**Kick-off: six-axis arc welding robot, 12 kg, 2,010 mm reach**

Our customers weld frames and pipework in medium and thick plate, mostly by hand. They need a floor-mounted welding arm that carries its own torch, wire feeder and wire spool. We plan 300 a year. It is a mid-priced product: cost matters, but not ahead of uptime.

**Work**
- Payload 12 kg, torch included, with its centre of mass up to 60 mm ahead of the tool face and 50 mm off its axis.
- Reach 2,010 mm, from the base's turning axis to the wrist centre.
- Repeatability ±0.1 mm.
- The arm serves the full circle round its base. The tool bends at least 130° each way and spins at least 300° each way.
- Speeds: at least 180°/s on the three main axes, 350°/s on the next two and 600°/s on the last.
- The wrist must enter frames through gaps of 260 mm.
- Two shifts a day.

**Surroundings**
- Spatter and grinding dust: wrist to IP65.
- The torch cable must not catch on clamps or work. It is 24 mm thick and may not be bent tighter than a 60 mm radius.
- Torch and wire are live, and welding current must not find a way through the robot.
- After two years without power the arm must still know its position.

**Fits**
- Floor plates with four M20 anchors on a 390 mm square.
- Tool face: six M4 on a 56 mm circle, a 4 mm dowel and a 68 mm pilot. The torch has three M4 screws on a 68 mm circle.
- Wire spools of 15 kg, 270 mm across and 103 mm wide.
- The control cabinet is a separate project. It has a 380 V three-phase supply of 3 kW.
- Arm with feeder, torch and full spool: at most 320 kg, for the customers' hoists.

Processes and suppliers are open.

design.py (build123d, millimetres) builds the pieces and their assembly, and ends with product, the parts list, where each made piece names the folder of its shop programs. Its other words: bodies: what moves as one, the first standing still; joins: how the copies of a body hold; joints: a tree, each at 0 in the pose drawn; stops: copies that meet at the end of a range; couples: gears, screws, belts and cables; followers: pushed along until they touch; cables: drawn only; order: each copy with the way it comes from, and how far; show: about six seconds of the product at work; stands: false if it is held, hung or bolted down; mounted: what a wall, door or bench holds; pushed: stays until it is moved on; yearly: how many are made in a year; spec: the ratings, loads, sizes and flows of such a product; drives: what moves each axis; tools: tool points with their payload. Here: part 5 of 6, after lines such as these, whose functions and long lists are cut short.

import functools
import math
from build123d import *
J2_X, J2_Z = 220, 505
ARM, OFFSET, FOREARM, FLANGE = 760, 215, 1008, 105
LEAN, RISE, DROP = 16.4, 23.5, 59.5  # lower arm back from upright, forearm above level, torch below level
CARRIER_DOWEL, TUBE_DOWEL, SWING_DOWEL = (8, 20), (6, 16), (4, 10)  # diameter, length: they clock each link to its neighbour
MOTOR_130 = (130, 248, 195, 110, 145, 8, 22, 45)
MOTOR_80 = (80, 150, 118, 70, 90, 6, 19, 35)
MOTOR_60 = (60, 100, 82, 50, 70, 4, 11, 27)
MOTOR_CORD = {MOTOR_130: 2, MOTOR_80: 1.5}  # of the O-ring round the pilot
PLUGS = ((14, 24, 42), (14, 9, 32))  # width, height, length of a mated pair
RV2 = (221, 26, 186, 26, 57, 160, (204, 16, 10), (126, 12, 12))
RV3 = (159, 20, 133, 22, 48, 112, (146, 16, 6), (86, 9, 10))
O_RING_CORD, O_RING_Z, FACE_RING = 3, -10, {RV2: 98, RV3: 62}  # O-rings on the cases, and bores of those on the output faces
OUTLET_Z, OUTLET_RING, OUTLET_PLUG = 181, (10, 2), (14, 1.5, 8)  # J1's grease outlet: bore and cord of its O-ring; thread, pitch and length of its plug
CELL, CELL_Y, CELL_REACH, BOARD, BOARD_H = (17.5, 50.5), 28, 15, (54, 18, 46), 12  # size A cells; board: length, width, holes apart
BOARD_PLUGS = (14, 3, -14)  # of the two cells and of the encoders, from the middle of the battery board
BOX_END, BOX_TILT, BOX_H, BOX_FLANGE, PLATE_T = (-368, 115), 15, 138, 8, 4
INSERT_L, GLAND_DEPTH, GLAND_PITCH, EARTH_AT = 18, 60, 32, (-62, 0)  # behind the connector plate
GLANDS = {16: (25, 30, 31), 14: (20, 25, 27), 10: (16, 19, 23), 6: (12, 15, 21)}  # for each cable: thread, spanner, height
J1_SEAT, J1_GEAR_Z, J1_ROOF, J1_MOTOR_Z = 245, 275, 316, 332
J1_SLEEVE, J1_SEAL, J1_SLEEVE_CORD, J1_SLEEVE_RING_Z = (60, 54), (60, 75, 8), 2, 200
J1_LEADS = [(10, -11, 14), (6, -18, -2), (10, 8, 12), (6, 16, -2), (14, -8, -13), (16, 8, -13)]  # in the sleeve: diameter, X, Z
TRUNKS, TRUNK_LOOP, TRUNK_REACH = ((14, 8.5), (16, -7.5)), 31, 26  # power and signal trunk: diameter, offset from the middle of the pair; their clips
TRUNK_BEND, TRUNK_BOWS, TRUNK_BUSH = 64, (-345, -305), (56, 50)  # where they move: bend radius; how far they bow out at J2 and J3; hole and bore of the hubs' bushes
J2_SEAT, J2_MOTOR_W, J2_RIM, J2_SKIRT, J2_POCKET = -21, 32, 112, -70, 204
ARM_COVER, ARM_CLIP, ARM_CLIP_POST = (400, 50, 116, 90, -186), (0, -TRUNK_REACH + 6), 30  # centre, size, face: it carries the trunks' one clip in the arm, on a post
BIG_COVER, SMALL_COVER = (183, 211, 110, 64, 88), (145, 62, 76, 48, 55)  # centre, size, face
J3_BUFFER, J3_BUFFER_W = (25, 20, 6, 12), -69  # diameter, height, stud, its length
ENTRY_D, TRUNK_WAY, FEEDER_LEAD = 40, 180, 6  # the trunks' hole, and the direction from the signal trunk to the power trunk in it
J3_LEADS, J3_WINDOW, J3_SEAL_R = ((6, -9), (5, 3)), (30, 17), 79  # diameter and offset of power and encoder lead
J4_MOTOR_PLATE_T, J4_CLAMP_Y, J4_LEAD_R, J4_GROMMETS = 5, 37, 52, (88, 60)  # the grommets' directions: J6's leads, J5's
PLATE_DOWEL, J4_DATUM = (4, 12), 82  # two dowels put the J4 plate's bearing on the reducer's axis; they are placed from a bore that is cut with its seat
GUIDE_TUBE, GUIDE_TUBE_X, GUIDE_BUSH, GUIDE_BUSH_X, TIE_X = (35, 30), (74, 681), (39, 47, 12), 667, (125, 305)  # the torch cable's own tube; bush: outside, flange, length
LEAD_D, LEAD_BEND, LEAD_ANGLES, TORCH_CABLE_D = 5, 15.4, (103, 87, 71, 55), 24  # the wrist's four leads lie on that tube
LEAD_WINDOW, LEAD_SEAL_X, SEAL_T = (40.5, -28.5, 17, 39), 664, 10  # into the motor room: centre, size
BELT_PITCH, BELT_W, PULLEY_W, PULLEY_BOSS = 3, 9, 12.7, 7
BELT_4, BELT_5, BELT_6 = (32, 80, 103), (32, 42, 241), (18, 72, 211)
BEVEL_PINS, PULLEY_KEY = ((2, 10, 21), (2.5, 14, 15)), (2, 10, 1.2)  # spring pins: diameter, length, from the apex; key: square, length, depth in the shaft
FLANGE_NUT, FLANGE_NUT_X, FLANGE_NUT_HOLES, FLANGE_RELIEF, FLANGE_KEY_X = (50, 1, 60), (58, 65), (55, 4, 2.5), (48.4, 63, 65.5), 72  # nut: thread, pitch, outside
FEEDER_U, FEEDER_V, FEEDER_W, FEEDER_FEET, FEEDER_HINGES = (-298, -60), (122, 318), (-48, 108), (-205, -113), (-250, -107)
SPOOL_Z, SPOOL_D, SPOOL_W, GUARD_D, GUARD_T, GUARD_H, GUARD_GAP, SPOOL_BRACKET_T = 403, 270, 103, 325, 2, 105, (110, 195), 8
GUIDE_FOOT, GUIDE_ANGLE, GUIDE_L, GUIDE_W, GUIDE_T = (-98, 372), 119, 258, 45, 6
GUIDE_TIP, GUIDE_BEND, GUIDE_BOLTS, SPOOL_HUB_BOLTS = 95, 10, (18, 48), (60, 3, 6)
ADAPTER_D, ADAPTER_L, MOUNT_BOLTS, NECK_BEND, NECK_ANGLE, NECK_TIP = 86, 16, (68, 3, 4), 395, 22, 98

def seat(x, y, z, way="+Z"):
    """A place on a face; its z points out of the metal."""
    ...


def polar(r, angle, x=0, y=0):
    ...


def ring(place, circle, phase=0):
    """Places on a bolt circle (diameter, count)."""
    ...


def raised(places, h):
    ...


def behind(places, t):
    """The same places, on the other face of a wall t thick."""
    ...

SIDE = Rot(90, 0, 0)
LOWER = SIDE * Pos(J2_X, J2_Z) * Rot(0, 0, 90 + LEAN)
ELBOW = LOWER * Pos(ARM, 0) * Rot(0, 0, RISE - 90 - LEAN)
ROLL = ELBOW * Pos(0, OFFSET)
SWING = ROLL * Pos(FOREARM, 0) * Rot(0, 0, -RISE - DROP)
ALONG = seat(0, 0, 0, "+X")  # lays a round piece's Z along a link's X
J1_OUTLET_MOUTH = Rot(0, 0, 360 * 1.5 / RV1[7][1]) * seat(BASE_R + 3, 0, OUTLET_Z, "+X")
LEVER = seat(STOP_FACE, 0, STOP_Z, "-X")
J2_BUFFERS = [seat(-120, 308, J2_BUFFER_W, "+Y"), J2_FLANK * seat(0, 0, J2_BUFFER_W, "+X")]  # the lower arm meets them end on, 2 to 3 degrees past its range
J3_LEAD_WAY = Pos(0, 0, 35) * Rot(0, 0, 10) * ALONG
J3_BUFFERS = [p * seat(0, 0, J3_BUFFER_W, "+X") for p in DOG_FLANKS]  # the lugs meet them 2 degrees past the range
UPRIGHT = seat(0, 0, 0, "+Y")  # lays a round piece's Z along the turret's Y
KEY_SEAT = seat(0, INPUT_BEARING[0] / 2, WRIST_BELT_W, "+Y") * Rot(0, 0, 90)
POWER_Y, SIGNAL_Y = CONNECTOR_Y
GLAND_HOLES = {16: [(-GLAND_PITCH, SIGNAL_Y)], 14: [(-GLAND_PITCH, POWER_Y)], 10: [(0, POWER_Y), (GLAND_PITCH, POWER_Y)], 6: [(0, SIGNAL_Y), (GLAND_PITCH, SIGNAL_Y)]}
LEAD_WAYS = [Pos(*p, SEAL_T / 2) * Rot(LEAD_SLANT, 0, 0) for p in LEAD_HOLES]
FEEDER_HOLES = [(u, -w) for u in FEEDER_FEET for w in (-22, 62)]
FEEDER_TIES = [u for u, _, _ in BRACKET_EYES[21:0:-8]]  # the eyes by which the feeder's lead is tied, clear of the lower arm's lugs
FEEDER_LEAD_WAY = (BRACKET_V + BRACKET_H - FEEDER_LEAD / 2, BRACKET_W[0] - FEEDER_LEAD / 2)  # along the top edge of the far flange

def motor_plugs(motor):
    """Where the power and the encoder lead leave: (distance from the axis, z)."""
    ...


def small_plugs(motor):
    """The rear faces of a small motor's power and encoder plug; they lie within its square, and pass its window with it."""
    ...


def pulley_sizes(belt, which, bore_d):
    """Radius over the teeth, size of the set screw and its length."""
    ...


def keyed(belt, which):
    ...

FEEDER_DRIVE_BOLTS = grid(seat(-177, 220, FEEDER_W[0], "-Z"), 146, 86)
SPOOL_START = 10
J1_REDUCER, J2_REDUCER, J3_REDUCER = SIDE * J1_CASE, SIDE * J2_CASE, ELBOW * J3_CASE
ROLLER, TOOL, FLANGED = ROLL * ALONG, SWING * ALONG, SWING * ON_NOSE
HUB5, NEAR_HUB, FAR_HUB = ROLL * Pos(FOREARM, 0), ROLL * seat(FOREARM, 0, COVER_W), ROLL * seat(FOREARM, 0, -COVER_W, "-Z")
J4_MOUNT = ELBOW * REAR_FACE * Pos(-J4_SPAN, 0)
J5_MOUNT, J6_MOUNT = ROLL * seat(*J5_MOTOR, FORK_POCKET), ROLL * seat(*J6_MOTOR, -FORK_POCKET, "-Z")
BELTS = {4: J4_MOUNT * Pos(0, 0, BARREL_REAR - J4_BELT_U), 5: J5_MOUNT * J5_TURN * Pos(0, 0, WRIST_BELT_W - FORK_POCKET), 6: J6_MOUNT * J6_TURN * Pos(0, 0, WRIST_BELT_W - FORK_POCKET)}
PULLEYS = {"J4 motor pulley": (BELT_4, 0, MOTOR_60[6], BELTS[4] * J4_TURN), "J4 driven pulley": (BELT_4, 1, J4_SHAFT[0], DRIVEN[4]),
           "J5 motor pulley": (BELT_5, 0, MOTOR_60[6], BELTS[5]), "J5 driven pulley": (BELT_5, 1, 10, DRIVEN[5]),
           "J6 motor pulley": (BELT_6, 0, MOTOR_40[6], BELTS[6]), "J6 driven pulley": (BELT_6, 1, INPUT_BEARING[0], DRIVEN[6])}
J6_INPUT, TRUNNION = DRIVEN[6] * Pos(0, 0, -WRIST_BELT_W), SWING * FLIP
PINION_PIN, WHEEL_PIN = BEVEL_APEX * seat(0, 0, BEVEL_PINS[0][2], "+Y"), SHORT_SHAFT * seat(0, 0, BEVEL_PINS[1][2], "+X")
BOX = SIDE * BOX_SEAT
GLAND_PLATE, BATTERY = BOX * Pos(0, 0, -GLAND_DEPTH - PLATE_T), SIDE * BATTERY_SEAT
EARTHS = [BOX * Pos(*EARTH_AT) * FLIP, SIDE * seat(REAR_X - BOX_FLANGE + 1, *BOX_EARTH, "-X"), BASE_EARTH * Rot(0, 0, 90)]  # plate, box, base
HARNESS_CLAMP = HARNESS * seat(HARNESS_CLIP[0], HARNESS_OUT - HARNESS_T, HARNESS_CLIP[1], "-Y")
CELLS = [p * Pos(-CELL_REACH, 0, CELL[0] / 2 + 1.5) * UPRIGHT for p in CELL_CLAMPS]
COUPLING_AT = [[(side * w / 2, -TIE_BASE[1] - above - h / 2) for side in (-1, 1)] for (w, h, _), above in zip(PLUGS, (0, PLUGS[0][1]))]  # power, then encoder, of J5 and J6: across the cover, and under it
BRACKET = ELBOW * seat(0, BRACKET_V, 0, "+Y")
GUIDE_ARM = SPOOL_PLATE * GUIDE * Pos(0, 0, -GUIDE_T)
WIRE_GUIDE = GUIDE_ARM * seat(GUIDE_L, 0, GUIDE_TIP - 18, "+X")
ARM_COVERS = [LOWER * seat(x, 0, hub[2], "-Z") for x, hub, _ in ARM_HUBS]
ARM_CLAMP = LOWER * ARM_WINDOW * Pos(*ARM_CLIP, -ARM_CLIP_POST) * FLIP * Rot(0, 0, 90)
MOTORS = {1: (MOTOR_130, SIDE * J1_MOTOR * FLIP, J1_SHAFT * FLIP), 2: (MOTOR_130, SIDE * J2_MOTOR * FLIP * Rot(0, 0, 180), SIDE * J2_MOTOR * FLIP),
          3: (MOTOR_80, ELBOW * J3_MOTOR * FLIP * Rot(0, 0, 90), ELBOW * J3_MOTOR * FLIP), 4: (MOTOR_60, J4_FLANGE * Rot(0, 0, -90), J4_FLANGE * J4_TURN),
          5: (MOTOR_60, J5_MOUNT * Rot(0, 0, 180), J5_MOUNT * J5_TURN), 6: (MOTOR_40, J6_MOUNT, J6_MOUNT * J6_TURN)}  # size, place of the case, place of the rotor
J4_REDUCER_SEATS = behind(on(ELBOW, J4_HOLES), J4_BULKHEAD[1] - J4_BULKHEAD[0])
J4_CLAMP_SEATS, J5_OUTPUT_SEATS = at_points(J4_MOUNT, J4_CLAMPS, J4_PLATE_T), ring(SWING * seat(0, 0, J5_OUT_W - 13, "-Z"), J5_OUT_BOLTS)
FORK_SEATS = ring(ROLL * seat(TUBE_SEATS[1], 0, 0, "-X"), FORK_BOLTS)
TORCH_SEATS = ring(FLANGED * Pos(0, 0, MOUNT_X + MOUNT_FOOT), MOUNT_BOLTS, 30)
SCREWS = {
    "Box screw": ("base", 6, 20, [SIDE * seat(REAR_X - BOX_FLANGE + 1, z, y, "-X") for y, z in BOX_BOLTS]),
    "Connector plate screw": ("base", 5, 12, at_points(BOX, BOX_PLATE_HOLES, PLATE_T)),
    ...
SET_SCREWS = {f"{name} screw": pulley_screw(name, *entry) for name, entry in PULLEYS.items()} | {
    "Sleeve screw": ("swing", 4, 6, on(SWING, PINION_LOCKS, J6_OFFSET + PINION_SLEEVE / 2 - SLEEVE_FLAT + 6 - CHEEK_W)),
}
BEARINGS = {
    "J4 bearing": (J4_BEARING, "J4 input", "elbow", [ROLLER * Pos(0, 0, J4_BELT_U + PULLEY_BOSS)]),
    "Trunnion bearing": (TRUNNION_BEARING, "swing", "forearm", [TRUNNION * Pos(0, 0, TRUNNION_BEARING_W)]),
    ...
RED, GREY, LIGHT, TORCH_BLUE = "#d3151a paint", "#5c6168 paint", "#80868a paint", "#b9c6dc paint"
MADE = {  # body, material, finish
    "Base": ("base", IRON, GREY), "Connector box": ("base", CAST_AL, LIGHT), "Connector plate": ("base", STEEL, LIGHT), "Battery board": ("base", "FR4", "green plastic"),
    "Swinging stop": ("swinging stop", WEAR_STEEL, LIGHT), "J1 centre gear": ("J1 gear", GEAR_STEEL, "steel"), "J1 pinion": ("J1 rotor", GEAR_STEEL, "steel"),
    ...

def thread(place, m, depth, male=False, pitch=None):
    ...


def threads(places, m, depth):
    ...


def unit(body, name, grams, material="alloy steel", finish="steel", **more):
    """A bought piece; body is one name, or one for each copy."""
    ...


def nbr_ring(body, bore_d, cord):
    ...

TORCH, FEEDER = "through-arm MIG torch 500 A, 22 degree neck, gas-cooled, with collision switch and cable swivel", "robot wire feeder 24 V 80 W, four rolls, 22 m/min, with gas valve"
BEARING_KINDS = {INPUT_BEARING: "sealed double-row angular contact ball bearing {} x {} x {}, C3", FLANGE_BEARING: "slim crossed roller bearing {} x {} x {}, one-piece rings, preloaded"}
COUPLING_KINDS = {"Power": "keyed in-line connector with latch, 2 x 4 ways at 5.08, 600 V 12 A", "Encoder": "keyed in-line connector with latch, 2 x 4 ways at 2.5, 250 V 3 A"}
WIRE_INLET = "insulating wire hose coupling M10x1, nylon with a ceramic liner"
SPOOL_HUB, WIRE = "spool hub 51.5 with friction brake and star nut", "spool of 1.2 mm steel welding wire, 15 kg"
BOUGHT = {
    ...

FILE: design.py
    **{name: unit(SET_SCREWS[f"{name} screw"][0], f"timing pulley HTD 3M, {belt[which]} teeth, 9 mm belt, {('flanged', 'plain')[which]}, bore {d}" + ", keyed" * keyed(belt, which), round(0.0265 * ((belt[which] * 0.955) ** 2 - d ** 2)) + 2, "aluminium 6061", "aluminium",
                  threads=[thread(UPRIGHT * Pos(0, 0, (sizes := pulley_sizes(belt, which, d))[0]), sizes[1], sizes[0] - d / 2)]) for name, (belt, which, d, _) in PULLEYS.items()},
    **{f"J{k} belt": unit(body, f"timing belt HTD 3M, 9 wide, endless, {belt[2] * BELT_PITCH} long", 0.06 * belt[2], "rubber", "black rubber", flexible=True) for k, belt, body in ((4, BELT_4, "elbow"), (5, BELT_5, "forearm"), (6, BELT_6, "forearm"))},
    **{f"{name} {part}": unit(body, BEARING_KINDS.get(size, "sealed ball bearing {} x {} x {}, C3").format(*size), round(0.0021 * (size[1] ** 2 - size[0] ** 2) * size[2], 1), "bearing steel")
       for name, (size, inner, outer, _) in BEARINGS.items() for part, body in (("inner", inner), ("outer", outer))},
    "Bevel pinion": unit("J6 input", "hardened bevel gear, lapped with its wheel, module 1, 15 teeth, bore 6", 9),
    "Bevel wheel": unit("J6 shaft", "hardened bevel gear, lapped with its pinion, module 1, 30 teeth, bore 8", 28),
    **{name: unit(body, f"spring pin ISO 8752, {d:g} x {length}", round(0.004 * d * d * length, 2), "spring steel", "blackened steel") for (name, body), (d, length, _) in zip((("Pinion pin", "J6 input"), ("Wheel pin", "J6 shaft")), BEVEL_PINS)},
    "Pulley key": unit("J6 input", "parallel key DIN 6885 A 2 x 2 x 10", 0.3, "steel C45"),
    "Flange shim": unit("swing", "bearing shim 61 x 66 x 0.3", 1, "steel"),  # picked from 0.1 to 0.5, so that the cap nips the outer ring by 0.02
    "Tail seal": unit("swing", "shaft seal 48 x 62 x 7, FKM", 12, "rubber FKM", "black rubber"), "Outlet O-ring": nbr_ring("base", *OUTLET_RING),
    "Sleeve O-ring": nbr_ring("base", J1_SLEEVE[0] - 2 * J1_SLEEVE_CORD, J1_SLEEVE_CORD), "Large motor O-ring": nbr_ring("turret", MOTOR_130[3], MOTOR_CORD[MOTOR_130]),
    "J3 motor O-ring": nbr_ring("elbow", MOTOR_80[3], MOTOR_CORD[MOTOR_80]), "J2 face O-ring": nbr_ring("lower arm", FACE_RING[RV2], O_RING_CORD), "J3 face O-ring": nbr_ring("lower arm", FACE_RING[RV3], O_RING_CORD),
    "Power connector": unit("base", "heavy-duty bulkhead connector 16 B with lever, 40 poles and earth, 500 V 16 A", 240, "aluminium", "#75829a paint"),
    "Signal connector": unit("base", "heavy-duty bulkhead connector 16 B with lever, 72 poles and earth, 250 V 10 A", 240, "aluminium", "#75829a paint"),
    "Post": unit("base", "hexagon standoff M4 x 60, female-female", 16, "brass", "brass", threads=[thread(Pos(0, 0, GLAND_DEPTH), 4, GLAND_DEPTH)]),
    **{f"{size} gland": unit(["base"] * len(GLAND_HOLES[d]), f"cable gland M{GLANDS[d][0]} x 1.5, nylon", d, "PA6", "black plastic", threads=[thread(Pos(), GLANDS[d][0], 7, male=True, pitch=1.5)])
       for size, d in (("Signal", 16), ("Large", 14), ("Medium", 10), ("Small", 6))},
    "Earth lug": unit("base", "ring cable lug M4 for 2.5 mm2", 1, "copper", "copper"), "Earth washer": unit("base", "serrated lock washer DIN 6798 A 4.3", 0.3, "spring steel", "zinc steel"),
    "Earth bolt washer": unit("base", "serrated lock washer DIN 6798 A 8.4", 1, "spring steel", "zinc steel"),
    "Clip post": unit("lower arm", "hexagon standoff M5 x 30, female-female", 10, "brass", "brass", threads=[thread(Pos(0, 0, ARM_CLIP_POST), 5, ARM_CLIP_POST)]),
    "Standoff": unit("base", "hexagon standoff M3 x 12, female-female", 2, "brass", "brass", threads=[thread(Pos(0, 0, BOARD_H), 3, BOARD_H)]),

    "Cell clip": unit("base", "P-clip 17 mm, M4", 7, "steel", "zinc steel"), "Backup cell": unit("base", "lithium cell ER17505, 3.6 V 3.6 Ah, with lead and plug", 26, "steel", "#5a3f9e plastic"),
    "Large washer": {"body": ["lower arm"] * RV2[7][1], "bought": "ISO7089 M12"}, "J3 washer": {"body": ["lower arm"] * RV3[7][1], "bought": "ISO7089 M10"},  # 300 HV
    "Small washer": {"body": ["elbow"] * len(J4_REDUCER_SEATS + J4_CLAMP_SEATS) + ["swing"] * len(J5_OUTPUT_SEATS), "bought": "ISO7089 M5"},
    "Fork washer": {"body": ["forearm"] * len(FORK_SEATS), "bought": "ISO7089 M6"},
    **{name: unit(body, "diamond locating pin {} x {}, shank p6".format(*size), grams, "steel") for name, body, size, grams in (
        ("Carrier dowel", ["base", "lower arm", "lower arm"], CARRIER_DOWEL, 6), ("Tube dowel", ["forearm"] * 2, TUBE_DOWEL, 3))},
    **{name: {"body": body, "bought": "ISO2338 {}x{}".format(*size)} for name, body, size in (("Swing dowel", "swing", SWING_DOWEL), ("Plate dowel", ["elbow"] * 2, PLATE_DOWEL))},
    "End washer": unit("J1 rotor", "shaft end washer 28 x 6.6 x 3", 14, "steel"), "Pivot washer": unit(["base"] * 3, "large washer ISO 7093, 24 x 8.4 x 2", 6, "steel", "zinc steel"),
    "Lever buffer": unit(["base"] * 2, "buffer ring 36 x 18 x 16, polyurethane 92 Shore A", 15, "TPU", "black rubber"),
    "J1 shaft seal": unit("turret", "shaft seal 60 x 75 x 8, NBR", 18, "rubber NBR", "black rubber"), "Flange seal": unit("swing", "shaft seal 68 x 80 x 7, FKM", 15, "rubber FKM", "black rubber"),
    "Sealing cap": unit("swing", "sealing cap 42 x 4, NBR", 6, "rubber NBR", "black rubber"),
    "J2 buffer": unit("turret", "stop buffer 36 x 34, polyurethane on a steel bush", 70, "TPU", "black rubber"),
    "J2 front buffer": unit("turret", "stop buffer 50 x 34, polyurethane 95 Shore A on a steel bush", 110, "TPU", "black rubber"),
    "J3 buffer": unit(["elbow"] * 2, "stop buffer 25 x 20, polyurethane 95 Shore A on a steel plate with an M6 stud", 22, "TPU", "black rubber", threads=[thread(Pos(), *J3_BUFFER[2:], male=True)]),
    "Grease plug": unit(["turret"] * 4 + ["elbow"] * 2 + ["lower arm"] * 2, "screw plug DIN908 M10x1 with bonded seal", 7, "steel", "zinc steel", threads=[thread(Pos(), 10, 8, male=True, pitch=1)]),
    "Outlet plug": unit("base", "taper screw plug DIN 906, M14 x 1.5", 8, "steel", "zinc steel", threads=[thread(Pos(), OUTLET_PLUG[0], OUTLET_PLUG[2], male=True, pitch=OUTLET_PLUG[1])]),
    "Nose plug": unit("swing", "taper screw plug M6", 1, "steel", "zinc steel", threads=[thread(Pos(), 6, 6, male=True)]),
    "Harness clip": unit(["turret", "lower arm"], "P-clip 30 mm, rubber-lined, M5", 16, "steel", "zinc steel"),
    "Sleeve bush": unit("base", "rubber cable bush for a 54 mm hole, bore 49", 9, "rubber", "black rubber"),
    "Clamp grommet": unit("turret", "slit rubber grommet for a 54 mm hole, gripping six cables", 30, "rubber", "black rubber"),
    "Guide tube": unit("elbow", "rigid nylon tube 35 x 2.5, 607 long", 160, "PA12", "black plastic"), "Guide bush": unit("forearm", "flanged plastic plain bush 35 x 39 x 12", 5, "acetal (POM)", "black plastic"),
    "Lead tie": unit(["elbow"] * 2, "cable tie 4.8 x 160", 1, "PA6", "black plastic", flexible=True),  # without its head
    "Feeder lead tie": unit(["elbow"] * len(FEEDER_TIES), "cable tie 4.8 x 160", 1, "PA6", "black plastic", flexible=True),  # without its head
    "Harness bush": unit(["lower arm"] * 2, "rubber cable bush for a 56 mm hole", 9, "rubber", "black rubber"),
    "Entry grommet": unit("elbow", "slit rubber grommet for a 40 mm hole, gripping two cables", 17, "rubber", "black rubber"),
    "Torch cable bush": unit("elbow", "rubber cable bush for a 54 mm hole", 14, "rubber", "black rubber"),
    "Lead grommet": unit(["elbow"] * 2, "slit rubber grommet for a 15 mm hole, gripping two leads", 2, "rubber", "black rubber"), "Flange grommet": unit("flange", "bell-mouthed rubber sleeve for a 42 mm hole, 58 long", 50, "rubber", "black rubber"),
    **{f"{kind} {part}": unit(["elbow"] * 2, name, grams, "PBT-GF30 V0", "black plastic") for (kind, name), grams in zip(COUPLING_KINDS.items(), (7, 2)) for part in ("socket", "plug")},
    "Tie base": unit("elbow", "cable tie base 28 x 28, with acrylic adhesive", 3, "PA6", "black plastic"), "Coupling tie": unit("elbow", "cable tie 4.8 x 160", 1, "PA6", "black plastic", flexible=True),
    "Flange key": unit("flange", "parallel key DIN 6885-3, 5 x 3 x 10", 1, "steel"),
    "Tool dowel": {"body": "flange", "bought": "ISO2338 4x12"}, "Torch washer": {"body": ["flange"] * MOUNT_BOLTS[1], "bought": "ISO7089 M4"},
    "Torch bush": unit(["flange"] * MOUNT_BOLTS[1], "insulating shoulder bush M4, 6 x 10, collar 9", 0.4, "PPS-GF40", "black plastic"),
    "Torch mount": unit("flange", TORCH, 1250, "aluminium", TORCH_BLUE), "Torch nut": unit("flange", TORCH, 120, "aluminium", TORCH_BLUE), "Torch neck": unit("flange", TORCH, 320, "copper", TORCH_BLUE),
    "Gas diffuser": unit("flange", TORCH, 22, "brass", "brass"), "Contact tip": unit("flange", TORCH, 11, "copper", "copper"), "Gas nozzle": unit("flange", TORCH, 95, "copper", TORCH_BLUE),
    "Insulating spacer": unit("elbow", "insulating spacer 20 x 8.4 x 26", 9, "phenolic laminate", "black plastic"),
    "Insulating bush": unit("elbow", "insulating shoulder washer M8, 20 x 2, collar 11", 1, "phenolic laminate", "black plastic"),
    "Feeder case": unit("elbow", FEEDER, 2300, "steel", "#c9282a paint", threads=threads([seat(u, FEEDER_V[0], -y, "-Y") for u, y in FEEDER_HOLES], 8, 14)),
    "Feeder door": unit("elbow", FEEDER, 400, "PC", "#e8463c plastic"), "Feeder drive": unit("elbow", FEEDER, 3700, "aluminium", "aluminium", threads=threads(raised(FEEDER_DRIVE_BOLTS, -2), 5, 12)),
    "Wire guide": unit("turret", WIRE_INLET, 3, "PA6", "white plastic", threads=[thread(Pos(), 10, GUIDE_T, male=True, pitch=1)]), "Guide liner": unit("turret", WIRE_INLET, 3, "ceramic", "white plastic"),
    "Spool spindle": unit("turret", SPOOL_HUB, 650, "steel", "zinc steel", threads=threads(behind(ring(Pos(), SPOOL_HUB_BOLTS, 90), 0), 6, 8)),
    "Spool hub": unit("spool", SPOOL_HUB, 260, "PA6", "#77736e plastic", threads=[thread(Pos(0, 0, SPOOL_START + SPOOL_W + 22), 36, 23, male=True, pitch=3)]),
    "Spool nut": unit("spool", "star nut M36x3 for a spool hub", 40, "PA6", "#55595a plastic", threads=[thread(Pos(0, 0, SPOOL_START + SPOOL_W + 20), 36, 20, pitch=3)]),
    "Spool": unit("spool", WIRE, 700, "PS", "#e8f6fa plastic"), "Wire coil": unit("spool", WIRE, 15000, "steel", "copper"),
    **{name: {"body": [body] * len(places), "bought": f"{'ISO4762' if name in SCREWS else 'ISO4026'} M{m}x{length}"} for name, (body, m, length, places) in (SCREWS | SET_SCREWS).items()},
}
CHASED = {"Tool flange": {"threads": [thread(Pos(0, 0, FLANGE_RELIEF[1]), FLANGE_NUT[0], FLANGE_RELIEF[1] - FLANGE_NUT_X[0], male=True, pitch=FLANGE_NUT[1])]},
          "Flange nut": {"threads": [thread(Pos(0, 0, FLANGE_NUT_X[1]), FLANGE_NUT[0], FLANGE_NUT_X[1] - FLANGE_NUT_X[0], pitch=FLANGE_NUT[1])]}}
COUNTS = {"Hub cap": 2, "Post": 4, "Standoff": 2, "Lever pin": 3, "Earth lug": 3, "Earth washer": 3, "Cell clip": 2, "Backup cell": 2, "Insulating spacer": 4, "Insulating bush": 4, **{f"Large motor {part}": 2 for part in ("stator", "brake", "encoder", "O-ring")},
          **{f"{name} {part}": len(places) for name, (*_, places) in BEARINGS.items() for part in ("inner", "outer")}}
BODIES = {"base": []}
for piece, body in [(k, v[0]) for k, v in MADE.items()] + [(k, v["body"]) for k, v in BOUGHT.items()]:
    for k, carrier in enumerate(body if isinstance(body, list) else [body] * COUNTS.get(piece, 1)):
        BODIES.setdefault(carrier, []).append(f"{piece}-{k + 1}")


# ======== Order of assembly ========
def direction(frame, way=(0, 0, 1)):
    return [round(v, 6) for v in (frame * Pos(*way)).position - frame.position]


def copy(name):
    return name if name[0] == "@" or name[-1].isdigit() and "-" in name[-3:] else f"{name}-1"


def put(names, frame=None, travel=0, back=False, **more):
    """One step: the pieces come along the frame's z, or against it."""
    step = {"put": [copy(n) for n in names.split(", ")], **more}
    return step | ({"from": direction(frame, (0, 0, -1 if back else 1)), "travel": travel} if frame is not None else {})


def drive_in(name, first=0, last=None, travel=0):
    _, _, length, places = (SCREWS | SET_SCREWS)[name]
    numbers = range(len(places))[first:last]
    return put(", ".join(f"{name}-{k + 1}" for k in numbers), places[first], travel or length + 2)


def lay_in(name, travel, places=None):
    """Screws or washers that are laid into their flutes from the side, then moved along them."""
    places = places or SCREWS[name][3]
    middle = sum((p.position for p in places), Vector()) / len(places)
    return [put(f"{name}-{k + 1}", path=[direction(p, (0, 0, travel)), [round(v, 3) for v in (p.position - middle) * 0.7]]) for k, p in enumerate(places)]


def group(name, *steps):
    return {"group": name, "steps": list(steps)}


def several(name, last, first=1):
    return ", ".join(f"{name}-{k}" for k in range(first, last + 1))


def motor_unit(piece, k=1):
    return ", ".join(f"{piece} {part}-{k}" for part in ("stator", "rotor", "brake", "encoder"))


def bearing(name, k=1):
    return f"{name} inner-{k}, {name} outer-{k}"


def reducer(axis, *parts):
    return group(f"{axis} reducer", put(", ".join(f"{axis} reducer {part}" for part in ("case", "carrier", *parts))), put(f"{axis} O-ring", in_place="opened"))


def geared_motor(axis, *motor):
    """The input gear goes on the motor's shaft, and in and out with the motor."""
    return group(f"{axis} motor", put(motor_unit(*motor)), put(f"{axis} reducer input", SIDE, 50, True), drive_in(f"{axis} input screw"))


def belt_drive(k):
    """The slack belt is hooked between the motor pulley's flanges, then slid sideways onto the plain pulley. The screws in the motor's slots are eased, the motor is drawn back, and they are tightened."""
    return [step for name in (f"J{k} motor pulley", f"J{k} driven pulley") for step in (put(name, BELTS[k], 45), drive_in(f"{name} screw"))] + [put(f"J{k} belt", in_place="wound")]


def earthing(k):
    """The serrated washer lies under the lug, on the metal."""
    return [put(f"Earth {part}-{k + 1}", EARTHS[k], 10) for part in ("washer", "lug")] + [drive_in("Earth screw", k, k + 1)]


def bushed_cover(k, name):
    return group(name, put(name), put(f"Harness bush-{k + 1}", ARM_COVERS[k], 15))


# Liquid gasket seals the joint faces of the connector box and its covers, of the elbow's three covers, and of the wrist's covers, caps, trunnion and nose; it and the grease are not drawn
UP = Pos()
ORDER = [
    put("Base"), put(several("Lever pin", 3), LEVER, 35), put(several("Lever buffer", 2), LEVER, 20), put("Swinging stop", LEVER, 20), put(several("Pivot washer", 3), LEVER, 10), drive_in("Stop pivot screw"),
    put("Carrier dowel-1, Outlet O-ring", UP, 90), put("Outlet plug", J1_OUTLET_MOUTH, 20), put("Earth bolt washer", UP, 10), drive_in("Earth bolt"),
    reducer("J1", "input"),
    group("J1 gearing", put("@J1 reducer"), put("J1 centre gear", UP, 20), drive_in("J1 gear screw")),
    group("harness bracket", put("Harness bracket"), put("Harness clip", HARNESS_CLAMP, 20), drive_in("Harness clip screw")),
    group("turret", put("Turret"), put("@J1 gearing", UP, 70, True), drive_in("J1 case screw"), put("Stop pin", UP, 30, True)),
    group("J1 sleeve", put("J1 cable sleeve"), put("Sleeve O-ring", in_place="opened"), put("Sleeve bush", UP, 15, True)),
    put("@turret", UP, 100), drive_in("J1 carrier screw"), put("@J1 sleeve", UP, 160, True), drive_in("J1 sleeve screw"), *earthing(2), put("J1 shaft seal", UP, 30),
    put("Clamp plate", UP, 15), drive_in("Clamp plate screw"), put("Clamp grommet", UP, 15),
    group("J1 motor", put(motor_unit("Large motor")), put("J1 pinion", UP, 50, True), put("End washer", UP, 20, True), drive_in("J1 pinion screw")),
    put("Grease plug-1, Grease plug-2", UP, 12), put("J2 buffer", UP, 20), drive_in("J2 buffer screw", 0, 1), put("J2 front buffer", SIDE * J2_BUFFERS[1], 20), drive_in("J2 buffer screw", 1),
    put("@harness bracket", UP, 20), drive_in("Harness bracket screw"),
    put("Large motor O-ring-1", UP, 10), put("@J1 motor", UP, 320), drive_in("J1 motor screw"),
    reducer("J2"), put("@J2 reducer", J2_REDUCER, 100), drive_in("J2 case screw"), put("Grease plug-3, Grease plug-4", SIDE, 90),
    geared_motor("J2", "Large motor", 2), put("Large motor O-ring-2", SIDE, 90), put("@J2 motor", SIDE, 170), drive_in("J2 motor screw"),
    group("lower arm", put("Lower arm"), put("J2 face O-ring, J3 face O-ring, Carrier dowel-2, Carrier dowel-3", SIDE, 20), put("Grease plug-7, Grease plug-8", SIDE, 110, True)),
    put("@lower arm", SIDE, 30, True), put(several("Large washer", RV2[7][1]), SIDE, 110, True), drive_in("J2 carrier screw"),
    reducer("J3"), geared_motor("J3", "J3 motor"),
    group("elbow", put("Elbow housing"), put("Elbow seal", path=[direction(ELBOW * J3_LEAD_WAY, (0, 0, -35)), direction(ELBOW, (0, 0, 60))]),
          put("@J3 reducer", J3_REDUCER, 90), drive_in("J3 case screw"), put("Grease plug-5, Grease plug-6", SIDE, 70),
          put("J3 motor O-ring", SIDE, 60), put("@J3 motor", SIDE, 130), drive_in("J3 motor screw"), *[put(f"J3 buffer-{k + 1}", ELBOW * p, 15) for k, p in enumerate(J3_BUFFERS)], put("Entry grommet", SIDE, 15, True)),
    put("@elbow", SIDE, 40), put(several("J3 washer", RV3[7][1]), SIDE, 100, True), drive_in("J3 carrier screw"),
    group("short shaft", put("J6 pinion shaft"), put(bearing("Pinion bearing", 2), FLANGED, 60, True), put("Bearing spacer", FLANGED, 55, True), put(bearing("Pinion bearing"), FLANGED, 25, True),
          put("Pinion sleeve", FLANGED, 60, True)),
    group("J6 input", put("J6 input shaft"), put(bearing("Input bearing"), TRUNNION, 30, True), put("Bevel pinion", TRUNNION, 20, True), put("Pinion pin", PINION_PIN, 12)),
    group("trunnion", put("Trunnion"), put(bearing("Trunnion bearing"), TRUNNION, 25, True), put("@J6 input", TRUNNION, 45, True), put("Bevel shim", TRUNNION, 20, True)),
    group("nose", put("Nose cap"), put("Flange seal", FLANGED, 15), put("Flange shim", FLANGED, 15, True), put(bearing("Flange bearing"), FLANGED, 15, True), put("Tool flange", FLANGED, 60),
          put("Flange key", FLANGED * ALONG, 10), put("Nose plate", FLANGED, 45, True), put("J6 ring gear", FLANGED, 35, True), put("Flange nut", FLANGED, 20, True),
          put("Flange grommet", FLANGED, 60, True), put("Tool dowel, Nose plug", FLANGED, 10)),
    group("J5 motor", put("J5 motor plate"), put(motor_unit("Wrist motor", 2), J5_MOUNT, 35, True), drive_in("J5 motor screw")),
    group("J6 motor", put("J6 motor plate"), put(motor_unit("J6 motor"), J6_MOUNT, 35, True), drive_in("J6 motor screw")),
    group("near cover", put("Near belt cover"), put("Hub cap-1", NEAR_HUB, 10), drive_in("Hub cap screw", 0, 3)),
    group("far cover", put("Far belt cover"), put("Hub cap-2", FAR_HUB, 10), drive_in("Hub cap screw", 3)),
    group("swing body", put("Swing body"), put("Swing dowel", SIDE, 20), put("Tail seal", FLANGED, 35)),
    group("wrist", put("Wrist fork"), put("Lead seal", path=[direction(ROLL, way) for way in ((11.5, 0, 0), (10, 20, 0), (0, 0, 150))]), put("Guide bush, Tube dowel-2", ROLLER, 40, True),
          put("@swing body", ROLLER, 130), put("J5 reducer housing, J5 reducer output, J5 reducer input", SIDE, 40), drive_in("J5 reducer screw"),
          put(several("Small washer", 16, 11), SIDE, 15, True), drive_in("J5 output screw"),
          put("Sealing cap", TRUNNION, 70), put("Bevel wheel", path=[direction(FLANGED, (0, 0, -8)), direction(TRUNNION, (0, 0, 60))]), put("@short shaft", FLANGED, 75), put("Wheel pin", WHEEL_PIN, 16),
          put("@nose", FLANGED, 40), drive_in("Nose cap screw"), drive_in("Sleeve screw"), put("@trunnion", TRUNNION, 35), drive_in("Trunnion screw"),
          put("@J5 motor", J5_MOUNT, 125), drive_in("J5 plate screw"), *belt_drive(5), put("@J6 motor", J6_MOUNT, 115), drive_in("J6 plate screw"), put("Pulley key", J6_INPUT * KEY_SEAT, 4), *belt_drive(6),
          put("@near cover", J5_MOUNT, 25), drive_in("Near cover screw"), put("@far cover", J6_MOUNT, 25), drive_in("Far cover screw")),
    group("J4 gearing", put("J4 reducer housing, J4 reducer output, J4 reducer input"), put("J4 drive shaft", ROLLER, 20, True), drive_in("J4 shaft screw", travel=145),
          put("J4 cable sleeve", ROLLER, 200), drive_in("J4 sleeve screw")),
    # On the bench a long straight driver reaches the fork's screws through the tube's rear holes; then the tube is screwed on from behind the reducer's ring
    group("forearm", put("@wrist"), put("Forearm tube", ROLLER, 20, True), *lay_in("Fork washer", 10, FORK_SEATS), *lay_in("Fork screw", 30), put("Guide tube", ROLLER, 400, True),
          put(several("Lead tie", 2), in_place="tied"), put("Tube dowel-1", ROLLER, 15, True), put("@J4 gearing", ROLLER, 230, True), drive_in("Tube screw")),
    put("@forearm", ROLLER, 230), put(several("Small washer", 8), ROLLER, 120, True), drive_in("J4 reducer screw"),
    group("J4 motor", put("J4 motor plate"), put(motor_unit("Wrist motor"), J4_MOUNT, 35, True), drive_in("J4 motor screw")),
    group("J4 drive", put("J4 plate"), put(bearing("J4 bearing"), J4_MOUNT, 15), put(several("Lead grommet", 2), J4_MOUNT, 15), put("@J4 motor", J4_MOUNT, 35, True),
          put(several("Small washer", 10, 9), J4_MOUNT, 20), drive_in("J4 clamp screw")),
    put(several("Plate dowel", 2), J4_MOUNT, 15), put("@J4 drive", J4_MOUNT, 160), drive_in("J4 plate screw"), *belt_drive(4),
    bushed_cover(0, "Shoulder hub cover"), bushed_cover(1, "Elbow hub cover"), put("@Shoulder hub cover", SIDE, 60, True), put("@Elbow hub cover", SIDE, 60, True), drive_in("Hub cover screw"),
    group("arm cover", put("Arm cover"), put("Clip post", ARM_CLAMP, 15), drive_in("Clip post screw"), put("Harness clip-2", ARM_CLAMP, 15), drive_in("Arm clip screw")),
    put("@arm cover", SIDE, 80, True), drive_in("Arm cover screw"),
    group("junction", put("Junction cover"), put("Tie base", SIDE, 15, True), *[put(f"{kind} socket-{k}, {kind} plug-{k}", SIDE, 15, True) for kind in COUPLING_KINDS for k in (1, 2)], put("Coupling tie", in_place="tied")),
    put("@junction", SIDE, 60), put("Barrel cover", SIDE, 15), drive_in("Access cover screw"),
    put("Rear cover", J4_MOUNT, 55), drive_in("Rear cover screw"), put("Torch cable bush", J4_MOUNT, 15),
    put("Connector box", LEVER, 20), drive_in("Box screw"), *earthing(1),
    group("connector plate", put("Connector plate"), put("Power connector, Signal connector", BOX, 30), drive_in("Connector screw", travel=50), put(several("Post", 4), BOX, 15, True), drive_in("Post screw", travel=50),
          *earthing(0), put("Gland plate", BOX, 15, True), drive_in("Gland plate screw"), put(f"Signal gland, Large gland, {several('Medium gland', 2)}, {several('Small gland', 2)}", BOX, 12, True)),
    put("@connector plate", BOX, 110), drive_in("Connector plate screw"),
    group("battery", put("Battery cover"), put(several("Cell clip", 2), BATTERY, 15, True), put(several("Backup cell", 2), CELLS[0], 40), drive_in("Cell clip screw"),
          put(several("Standoff", 2), BATTERY, 15, True), drive_in("Standoff screw"), put("Battery board", BATTERY, 15, True), drive_in("Board screw")),
    put("@battery", BATTERY, 35), drive_in("Battery cover screw"),
    put("Feeder bracket", BRACKET, 20), drive_in("Feeder bracket screw"), put(several("Insulating spacer", 4), BRACKET, 30), put(several("Insulating bush", 4), BRACKET, 10, True),
    group("feeder", put("Feeder case, Feeder door, Feeder drive"), drive_in("Feeder drive screw")), put("@feeder", BRACKET, 30), drive_in("Feeder screw"),
    put(several("Feeder lead tie", len(FEEDER_TIES)), in_place="tied"),
    group("guard", put("Guard back"), put("Guard band", SIDE, 20)),  # fillet welds
    group("spool holder", put("Spool bracket"), put("Guide arm", SIDE, 20, True), drive_in("Guide arm screw"), put("Wire guide, Guide liner", WIRE_GUIDE, 20), put("@guard", SIDE, 20), put("Spool spindle, Spool hub", SIDE, 110), drive_in("Spool hub screw")),
    put("@spool holder", SIDE, 20), drive_in("Spool bracket screw"), put("Spool, Wire coil", SIDE, 140), put("Spool nut", SIDE, 30),
    put("Torch adapter", FLANGED, 15), drive_in("Adapter screw"), put("Insulating flange", FLANGED, 15), put("Torch mount, Torch nut, Torch neck, Gas diffuser, Contact tip, Gas nozzle", FLANGED, 20),
    *lay_in("Torch bush", 12, TORCH_SEATS), *lay_in("Torch washer", 5, TORCH_SEATS), *lay_in("Torch screw", 92),
]


# ======== Cables ========
def lead(d, corners, finish="black rubber", radius=None):
    """A cable through corners (body, point), each rounded to a little over three diameters."""
    radius, points = radius or 3.15 * d, [p for _, p in corners]
    ways = [(b - a).normalized() for a, b in zip(points, points[1:])]
    through = [(corners[0][0], points[0], ways[0])]
    for (body, p), a, b in zip(corners[1:], ways, ways[1:]):
        run = radius * math.tan(math.radians(a.get_angle(b)) / 2)
        through += [(body, p - a * run, a), (body, p + b * run, b)] if run > 1.5 else [(body, p, (a + b).normalized())]
    through.append((corners[-1][0], points[-1], ways[-1]))
    through = [t for t, before in zip(through, [None] + through) if before is None or (t[1] - before[1]).length > 1]
    return {"d": d, "finish": finish, "through": [[body, [round(v, 2) for v in p], [round(v, 4) for v in way]] for body, p, way in through]}


def via(body, frame, *points):
    return [(body, (frame * Pos(*p)).position) for p in points]


def from_base(k, gland, level, *onward):
    """From a base connector through its gland, in a bow that lets the connector plate be drawn out, and up the J1 sleeve. It is torsion cable for 360 degrees a metre, and twists between gland and clamp plate."""
    (d, x, w), bow = J1_LEADS[k], {0: 85, GLAND_PITCH: 125, -GLAND_PITCH: -110}[gland[0]]
    return (via("base", BOX, (*gland, PLATE_T - INSERT_L), (*gland, -95), (*gland, -140)) + via("base", SIDE, (-178, level, gland[0]), (-95, level, bow), (x, level, w), (x, 190, w))
            + via("turret", SIDE, (x, J1_MOTOR_Z, w), *onward))


def in_junction(*points):
    """Points of the elbow, from the middle of the junction."""
    return via("elbow", ELBOW * Pos(*SMALL_COVER[:2]), *points)


def abreast(corners, across, side):
    """The corners of one cable of a pair: it lies side off their middle line, at first along across, and keeps its place through each bend."""
    ways, shifted = [(b - a).normalized() for (_, a), (_, b) in zip(corners, corners[1:])], []
    for (body, p), a, b in zip(corners, ways[:1] + ways, ways + ways[-1:]):
        mitre = across - a * (across.dot(a + b) / a.dot(a + b))
        across = mitre - b * mitre.dot(b)
        shifted.append((body, p + mitre * side))
    return shifted


def trunk(k, gland, level):
    """To the elbow's grommet. Only one clip on the turret and one in the middle of the lower arm hold it, closed with J2 and J3 at mid-range.
    So each joint has a slack bow and half the arm to twist, 0.9 m: under 150 degrees a metre either way."""
    d, side = TRUNKS[k]
    loop_at = Pos(-TRUNK_REACH, 0, TRUNK_LOOP / 2 + 1.5)
    (x, y, far), (u, v, w) = (SIDE.inverse() * HARNESS_CLAMP * loop_at).position, (LOWER.inverse() * ARM_CLAMP * loop_at).position
    start, depth = J1_LEADS[4][1] + TRUNKS[0][1], J1_LEADS[4][2]
    fixed = via("turret", SIDE, (start, J1_MOTOR_Z, depth), (start, 396, depth), (-90, 396, -40), (-95, 315, -80), (x, 318, far), (x, y, far))
    free = (via("turret", SIDE, (x, 515, far), (115, 615, far - 55), (J2_X, J2_Z, TRUNK_BOWS[0])) + via("lower arm", LOWER, (0, 0, w), (u - 70, v, w), (u + 70, v, w), (ARM, 0, w))
            + via("elbow", ELBOW, (0, 0, TRUNK_BOWS[1])) + in_junction((0, 0, TRUNK_BOWS[1]), (0, 0, TRUNK_BOWS[1] + 85)))
    corners = abreast(fixed + free, Vector(-1, 0, 0), side) + in_junction(*[(*polar(side, TRUNK_WAY - turn), w) for turn, w in ((64, -180), (32, -140), (0, FEEDER_BREAK), (0, TRUNK_END))])
    cable = lead(d, from_base(4 + k, gland, level) + corners[1:len(fixed)], radius=3.05 * d)
    cable["through"] += lead(d, corners[len(fixed) - 1:], radius=TRUNK_BEND)["through"][1:]
    return cable


def breakout(axis, which):
    """Inside the grommet the sleeves end, and each motor's power (0) or encoder (1) lead runs on uncut."""
    return polar(4, {3: 135, 4: 45, 5: 225, 6: 315}[axis], *polar(TRUNKS[which][1], TRUNK_WAY))


def from_trunk(axis, which, rise):
    return in_junction((*breakout(axis, which), TRUNK_END), (*breakout(axis, which), rise))


def j3_lead(which, inside, outside):
    """Through the elbow's seal, to its plug in the motor's open pocket."""
    d, x = J3_LEADS[which]
    return lead(d, from_trunk(3, which, -16) + via("elbow", ELBOW * J3_LEAD_WAY, (x, 0, inside), (x, 0, outside)) + via("elbow", MOTORS[3][1], *J3_TAILS[which]))


def j4_lead(which, rise, *bow):
    """Long enough to be plugged behind the barrel, before the motor goes in."""
    (x, _, z), y = small_plugs(MOTOR_60)[which], -MOTOR_60[0] / 2
    return lead(LEAD_D, from_trunk(4, which, rise) + in_junction(*bow) + via("elbow", MOTORS[4][1], (x, y - 24, z + 5), (x, y, z + 5)), radius=LEAD_BEND)


def coupling_lead(axis, which):
    """To its socket, by a service loop that lets it come 90 out of the window."""
    n = axis - 5
    (u, _), (v, z), level = breakout(axis, which), COUPLING_AT[which][n], (-26, -19)[which]
    low, lane, z = -50 - 6 * n, (-44, -32)[which] - 6 * n, SMALL_COVER[4] + z
    return lead(LEAD_D, from_trunk(axis, which, level) + in_junction((u, low, level), (lane, low, level), (lane, v, level), (lane, v, z), (-PLUGS[which][2] / 2, v, z)), radius=LEAD_BEND)


def wrist_lead(k, axis, which, *tail):
    """From its coupling by a like service loop, through a gripping grommet, round the J4 pulley, and along the guide tube, to which it is tied.
    A loose coil round that tube takes up the roll. Behind the wrist's seal it is long enough to be plugged with its motor outside the fork."""
    (v, w), start, end = COUPLING_AT[which][axis - 5], LEAD_ANGLES[k], -364 - 12 * k
    lane, upper_lane, beside = ((33, 33, 35), (45, 45, 35), (51, 51, 35), (39, 57, 41))[k]
    grommet, lying = polar(J4_LEAD_R, J4_GROMMETS[k // 2] + (3, -3)[k % 2]), polar((GUIDE_TUBE[0] + LEAD_D) / 2, start)
    coil = [(330 + 24 * n, *polar(min(37, 24 + 7 * n), start + (end - start) * n / 13)) for n in range(1, 13)]
    (motor, place, _), w, u = MOTORS[axis], SMALL_COVER[4] + w, SMALL_COVER[0] + upper_lane
    x, y, z = small_plugs(motor)[which]
    return lead(LEAD_D, in_junction((PLUGS[which][2] / 2, v, w), (lane, v, w), (lane, v, -18), (lane, 42, -18), (lane, 42, beside), (upper_lane, 113, beside))
                + via("elbow", ROLL, (u, *grommet), (88, *grommet), (88, *lying), (TIE_X[1], *lying), (325, *lying))
                + via("forearm", ROLL, *coil) + via("forearm", ROLLER * Pos(0, 0, LEAD_SEAL_X) * LEAD_WAYS[k], *[(0, 0, z) for z in (-18, -8, 7)]) + via("forearm", ROLL, *tail)
                + via("forearm", place, (x, y, z - 16), (x, y, z)), radius=LEAD_BEND)


def cell_lead(k, side):
    end, y, z = CELL[1] / 2, side * CELL_Y, -CELL[0] / 2 - 1.5
    return lead(2, via("base", BATTERY, (end, y, z), (end + 6.5, y, z), (end + 6.5, y, -26), (BOARD_PLUGS[k], 0, -26), (BOARD_PLUGS[k], 0, -BOARD_H - 1.6)), "red plastic")


def earth_lead(k, run, pin, *way):
    """From a lug to the power connector's earth terminal, long enough to stay on while the plate is drawn out."""
    return lead(3, via("base", EARTHS[k], (0, -18.3, 3.7), (0, -18.3 - run, 3.7)) + [*way] + via("base", BOX, (*pin, -30), (*pin, PLATE_T - INSERT_L)), "#9ab52a plastic")

# Rails, all through the two base connectors. Each motor has a power lead (three phases, earth, brake pair) and a screened encoder lead of three pairs:
#   six servo drivers in the cabinet on 540 V DC from three-phase 380 V, 3 kVA: J1 and J2 each 10 A rated and 30 A peak on 1.5 mm2 and two contacts a phase, J3 5 and 15 A on 0.75 mm2,
#   J4 to J6 at most 1 and 3 A on 0.25 mm2; with the brakes that takes 36 of the 40 power contacts, and the encoders and the feeder take 52 of the 72 signal contacts;
#   the leads of J1 to J4 and of the feeder run uncut to their plugs; those of J5 and J6 have one coupling each, in the elbow;
#   24 V 4 A from the cabinet for the six brakes, switched by the safety board; the stop button opens the drive contactors and drops the brakes;
#   5 V 1 A and a serial pair for each encoder; 3.6 V 0.33 mA from either of two cells through the battery board keeps their turn counts, for 2.5 years without power;
#   the welding source's own feed driver, 24 V 3.3 A under speed control, over sixteen cores of 0.2 mm2 in the signal trunk to the feeder's control socket:
#   four for each pole of the feed motor, four for its tacho, two for the gas valve, and two for the torch's collision switch by way of the torch cable;
#   earth: a core in each power lead ends on its motor's frame; connector plate, connector box and base each have a lug and a 2.5 mm2 lead of their own, and the foot an M8 earth bolt.
# The arm needs three loose leads of the welding set before it welds: current and gas from the source, and the wire hose from the wire guide.
# They plug into the feeder's rear and are clamped to the lower arm's tapped holes on site; like the cabinet's cable they are left out
(P130, E130), (P80, E80) = motor_plugs(MOTOR_130), motor_plugs(MOTOR_80)
J3_TAILS = ([(0, -P80[0], P80[1])], [(-8, -63, -62), (0, -E80[0], -82), (0, -E80[0], E80[1])])
TRUNK_END, FEEDER_BREAK = -42, -100  # across the elbow: where the sleeves end, and where the feeder's lead leaves the signal trunk
TORCH_BOW = 86  # between the fork's beams: 77 more than the straight wrist needs, for bends of three diameters at both ends of J5's range
CABLES = [
    lead(10, from_base(0, GLAND_HOLES[10][0], 100, (J1_LEADS[0][1], 372, J1_LEADS[0][2])) + via("turret", MOTORS[1][1], (0, -P130[0], -100), (0, -P130[0], P130[1])), "orange plastic"),  # J1 power and brake
    lead(6, from_base(1, GLAND_HOLES[6][0], 62, (J1_LEADS[1][1], 382, J1_LEADS[1][2])) + via("turret", MOTORS[1][1], (0, -E130[0], -130), (0, -E130[0], E130[1]))),  # J1 encoder
    lead(10, from_base(2, GLAND_HOLES[10][1], 88, (8, 378, 12), (85, 378, 8), (150, 384, 70), (J2_X - 34, J2_Z - 80, 74), (J2_X, J2_Z - 84, 125), (J2_X, J2_Z - P130[0], J2_MOTOR_W - P130[1]))),  # J2 power and brake
    lead(6, from_base(3, GLAND_HOLES[6][1], 52, (16, 366, -2), (90, 366, -2), (158, 382, 56), (J2_X - 34, J2_Z - 94, 56), (J2_X - 2, J2_Z - 96, 70), (J2_X, J2_Z - 96, 118), (J2_X, J2_Z - E130[0], 150), (J2_X, J2_Z - E130[0], J2_MOTOR_W - E130[1]))),  # J2 encoder
    trunk(0, GLAND_HOLES[14][0], 100),  # power and brakes of J3 to J6
    trunk(1, GLAND_HOLES[16][0], 62),  # encoders of J3 to J6, feeder
    j3_lead(0, 138, 51.2), j3_lead(1, 146, 63),
    j4_lead(0, -26, (0, 36, -26), (20, 88, -38), (60, 88, -38), (66, 30, -36)), j4_lead(1, -26, (42, -18, -26), (66, 10, -14)),
    *[coupling_lead(axis, which) for axis in (5, 6) for which in (0, 1)],
    wrist_lead(0, 6, 1, (693, 37, -32.5), (772, 37, -32.5), (772, 37, 39)),
    wrist_lead(1, 6, 0, (689, 37, -38.5), (780, 37, -38.5), (780, 37, 39)),
    wrist_lead(2, 5, 0, (697, 37, -52), (697, 78, -55), (738, 78, -55), (738, 44, -50), (700, 50, -44)),
    wrist_lead(3, 5, 1, (690, 37, -55), (690, 84, -55), (744, 84, -55), (744, 38, -50), (698, 42, -44)),
    lead(FEEDER_LEAD, in_junction((-TRUNKS[1][1], 5, FEEDER_BREAK), (4, 28, -78))
         + via("elbow", ELBOW, (122, 116, -72), *[(u, *FEEDER_LEAD_WAY) for u in (70, *FEEDER_TIES, FEEDER_TIES[-1] - 10)], (-275, FEEDER_LEAD_WAY[0], -53),
               (-275, 272, -53), (-325, 272, -53), (-325, 272, 10), (FEEDER_U[0] - 7, 272, 10))),  # to the feeder's control socket
    lead(TORCH_CABLE_D, via("elbow", ROLL, (FEEDER_U[1] + 4, 0, 0), (GUIDE_TUBE_X[1], 0, 0)) + via("forearm", ROLL, (788, 0, 0), (906, TORCH_BOW, 0))
         + via("swing", SWING, (-TORCH_BOW / math.sin(math.radians(RISE + DROP)), 0, 0)) + via("flange", SWING, (150, 0, 0))),  # torch cable: current, gas, wire, collision switch; the torch's swivel spares it J4's and J6's twist
    lead(1.2, via("turret", GUIDE_ARM, (25, 0, GUIDE_TIP - 18), (GUIDE_L + 18, 0, GUIDE_TIP - 18)), "copper"),  # welding wire
    cell_lead(0, -1), cell_lead(1, 1),
    lead(2, via("base", BATTERY, (BOARD_PLUGS[2], 0, -BOARD_H - 1.6), (BOARD_PLUGS[2], 0, -26))
         + via("base", BOX, (-50, -8, -45), (20, -8, -45), (20, 10, -40), (-16, 10, -34), (-16, SIGNAL_Y, -34), (-16, SIGNAL_Y, PLATE_T - INSERT_L)), "red plastic"),  # board to the encoder lines, with slack for the cover
    earth_lead(0, 20, (-37, 42), *via("base", BOX, (EARTH_AT[0], 38, -30))),
    earth_lead(1, 12, (37, 18), *via("base", SIDE, (-262, 86, 68)), *via("base", BOX, (68, 0, -40))),
    earth_lead(2, 10, (37, 42), *via("base", SIDE, (-64, 130, -54), (-178, 130, -16), (-262, 132, 30), (-275, 128, 68)), *via("base", BOX, (68, 22, -44))),
]


def hinge(name, parent, child, frame, span=None, **more):
    return {"name": name, "type": "hinge", "on": parent, "moves": child, "at": list(frame.position), "axis": direction(frame), **({"range": [round(v, 1) for v in span]} if span else {}), **more}


def spinning(name, parent, frame):
    return hinge(name, parent, name, frame)


def meshing(follows, drive, ratio, *between, **more):
    return {"follows": follows, "drive": drive, **({"ratio": ratio} if ratio else {}), "between": [copy(n) for n in between], **more}


def drive(joint, motor, k, rated, peak, speed, **more):
    return {"joint": joint, "by": [f"{motor} stator-{k}", f"{motor} rotor-{k}"], "rated": rated, "peak": peak, "speed": speed, "brake": True, **more}


# The taught job, as angles of J1 to J6: a straight seam of 800, then a fillet round a pipe of 140, both 620 above the floor
SEAM = [(-24.4, -52.4, 14.7, -7.3, -9.2, -23.6), (-18, -46.2, 5.9, -5.5, -7.4, -17.2), (-11, -42.1, 0.4, -3.4, -6.5, -10.4), (-3.7, -40.1, -2.2, -1.1, -6.1, -3.5), (3.7, -40.1, -2.2, 1.1, -6.1, 3.5)]
HALF_PIPE = [(45, 6.9, -49.4, 0, 29.9, -180), (52.7, 3.2, -46.6, -13.1, 26.7, -136.3), (57, -5.9, -39.3, -19.1, 19.2, -100.2), (57.3, -16.4, -29.6, -18.5, 10.6, -71.3),
             (54.7, -25.5, -19.9, -14, 2.9, -46.4), (50.3, -31.7, -12.8, -7.5, -2.5, -23.1), (45, -33.9, -10.1, 0, -4.5, 0)]
PIPE = HALF_PIPE + [(round(90 - a, 1), b, c, -d, e, -f) for a, b, c, d, e, f in HALF_PIPE[-2::-1]]
SHOW, paid_out = [], 0
for seam, approach, pace in ((SEAM, 1, 0.3), (PIPE, 0.7, 0.2), ([(0,) * 6], 1, 0)):
    for k, angles in enumerate(seam):
        paid_out += 12 * (k > 0)  # the spool turns while wire is fed
        SHOW.append({"move": {f"J{n + 1}": a for n, a in enumerate(angles)} | {"spool": paid_out}, "seconds": pace if k else approach, "steady": k > 0})

product = {
    "name": "Six-axis arc welding robot, 12 kg, 2010 mm reach",
    "yearly": 300,
    "pieces": {**{name: {"folder": name.lower().replace(" ", "_").replace("-", "_"), "material": material, "finish": finish, **CHASED.get(name, {})} for name, (_, material, finish) in MADE.items()},
               **{name: {k: v for k, v in entry.items() if k != "body"} for name, entry in BOUGHT.items()}},
    "bodies": BODIES,
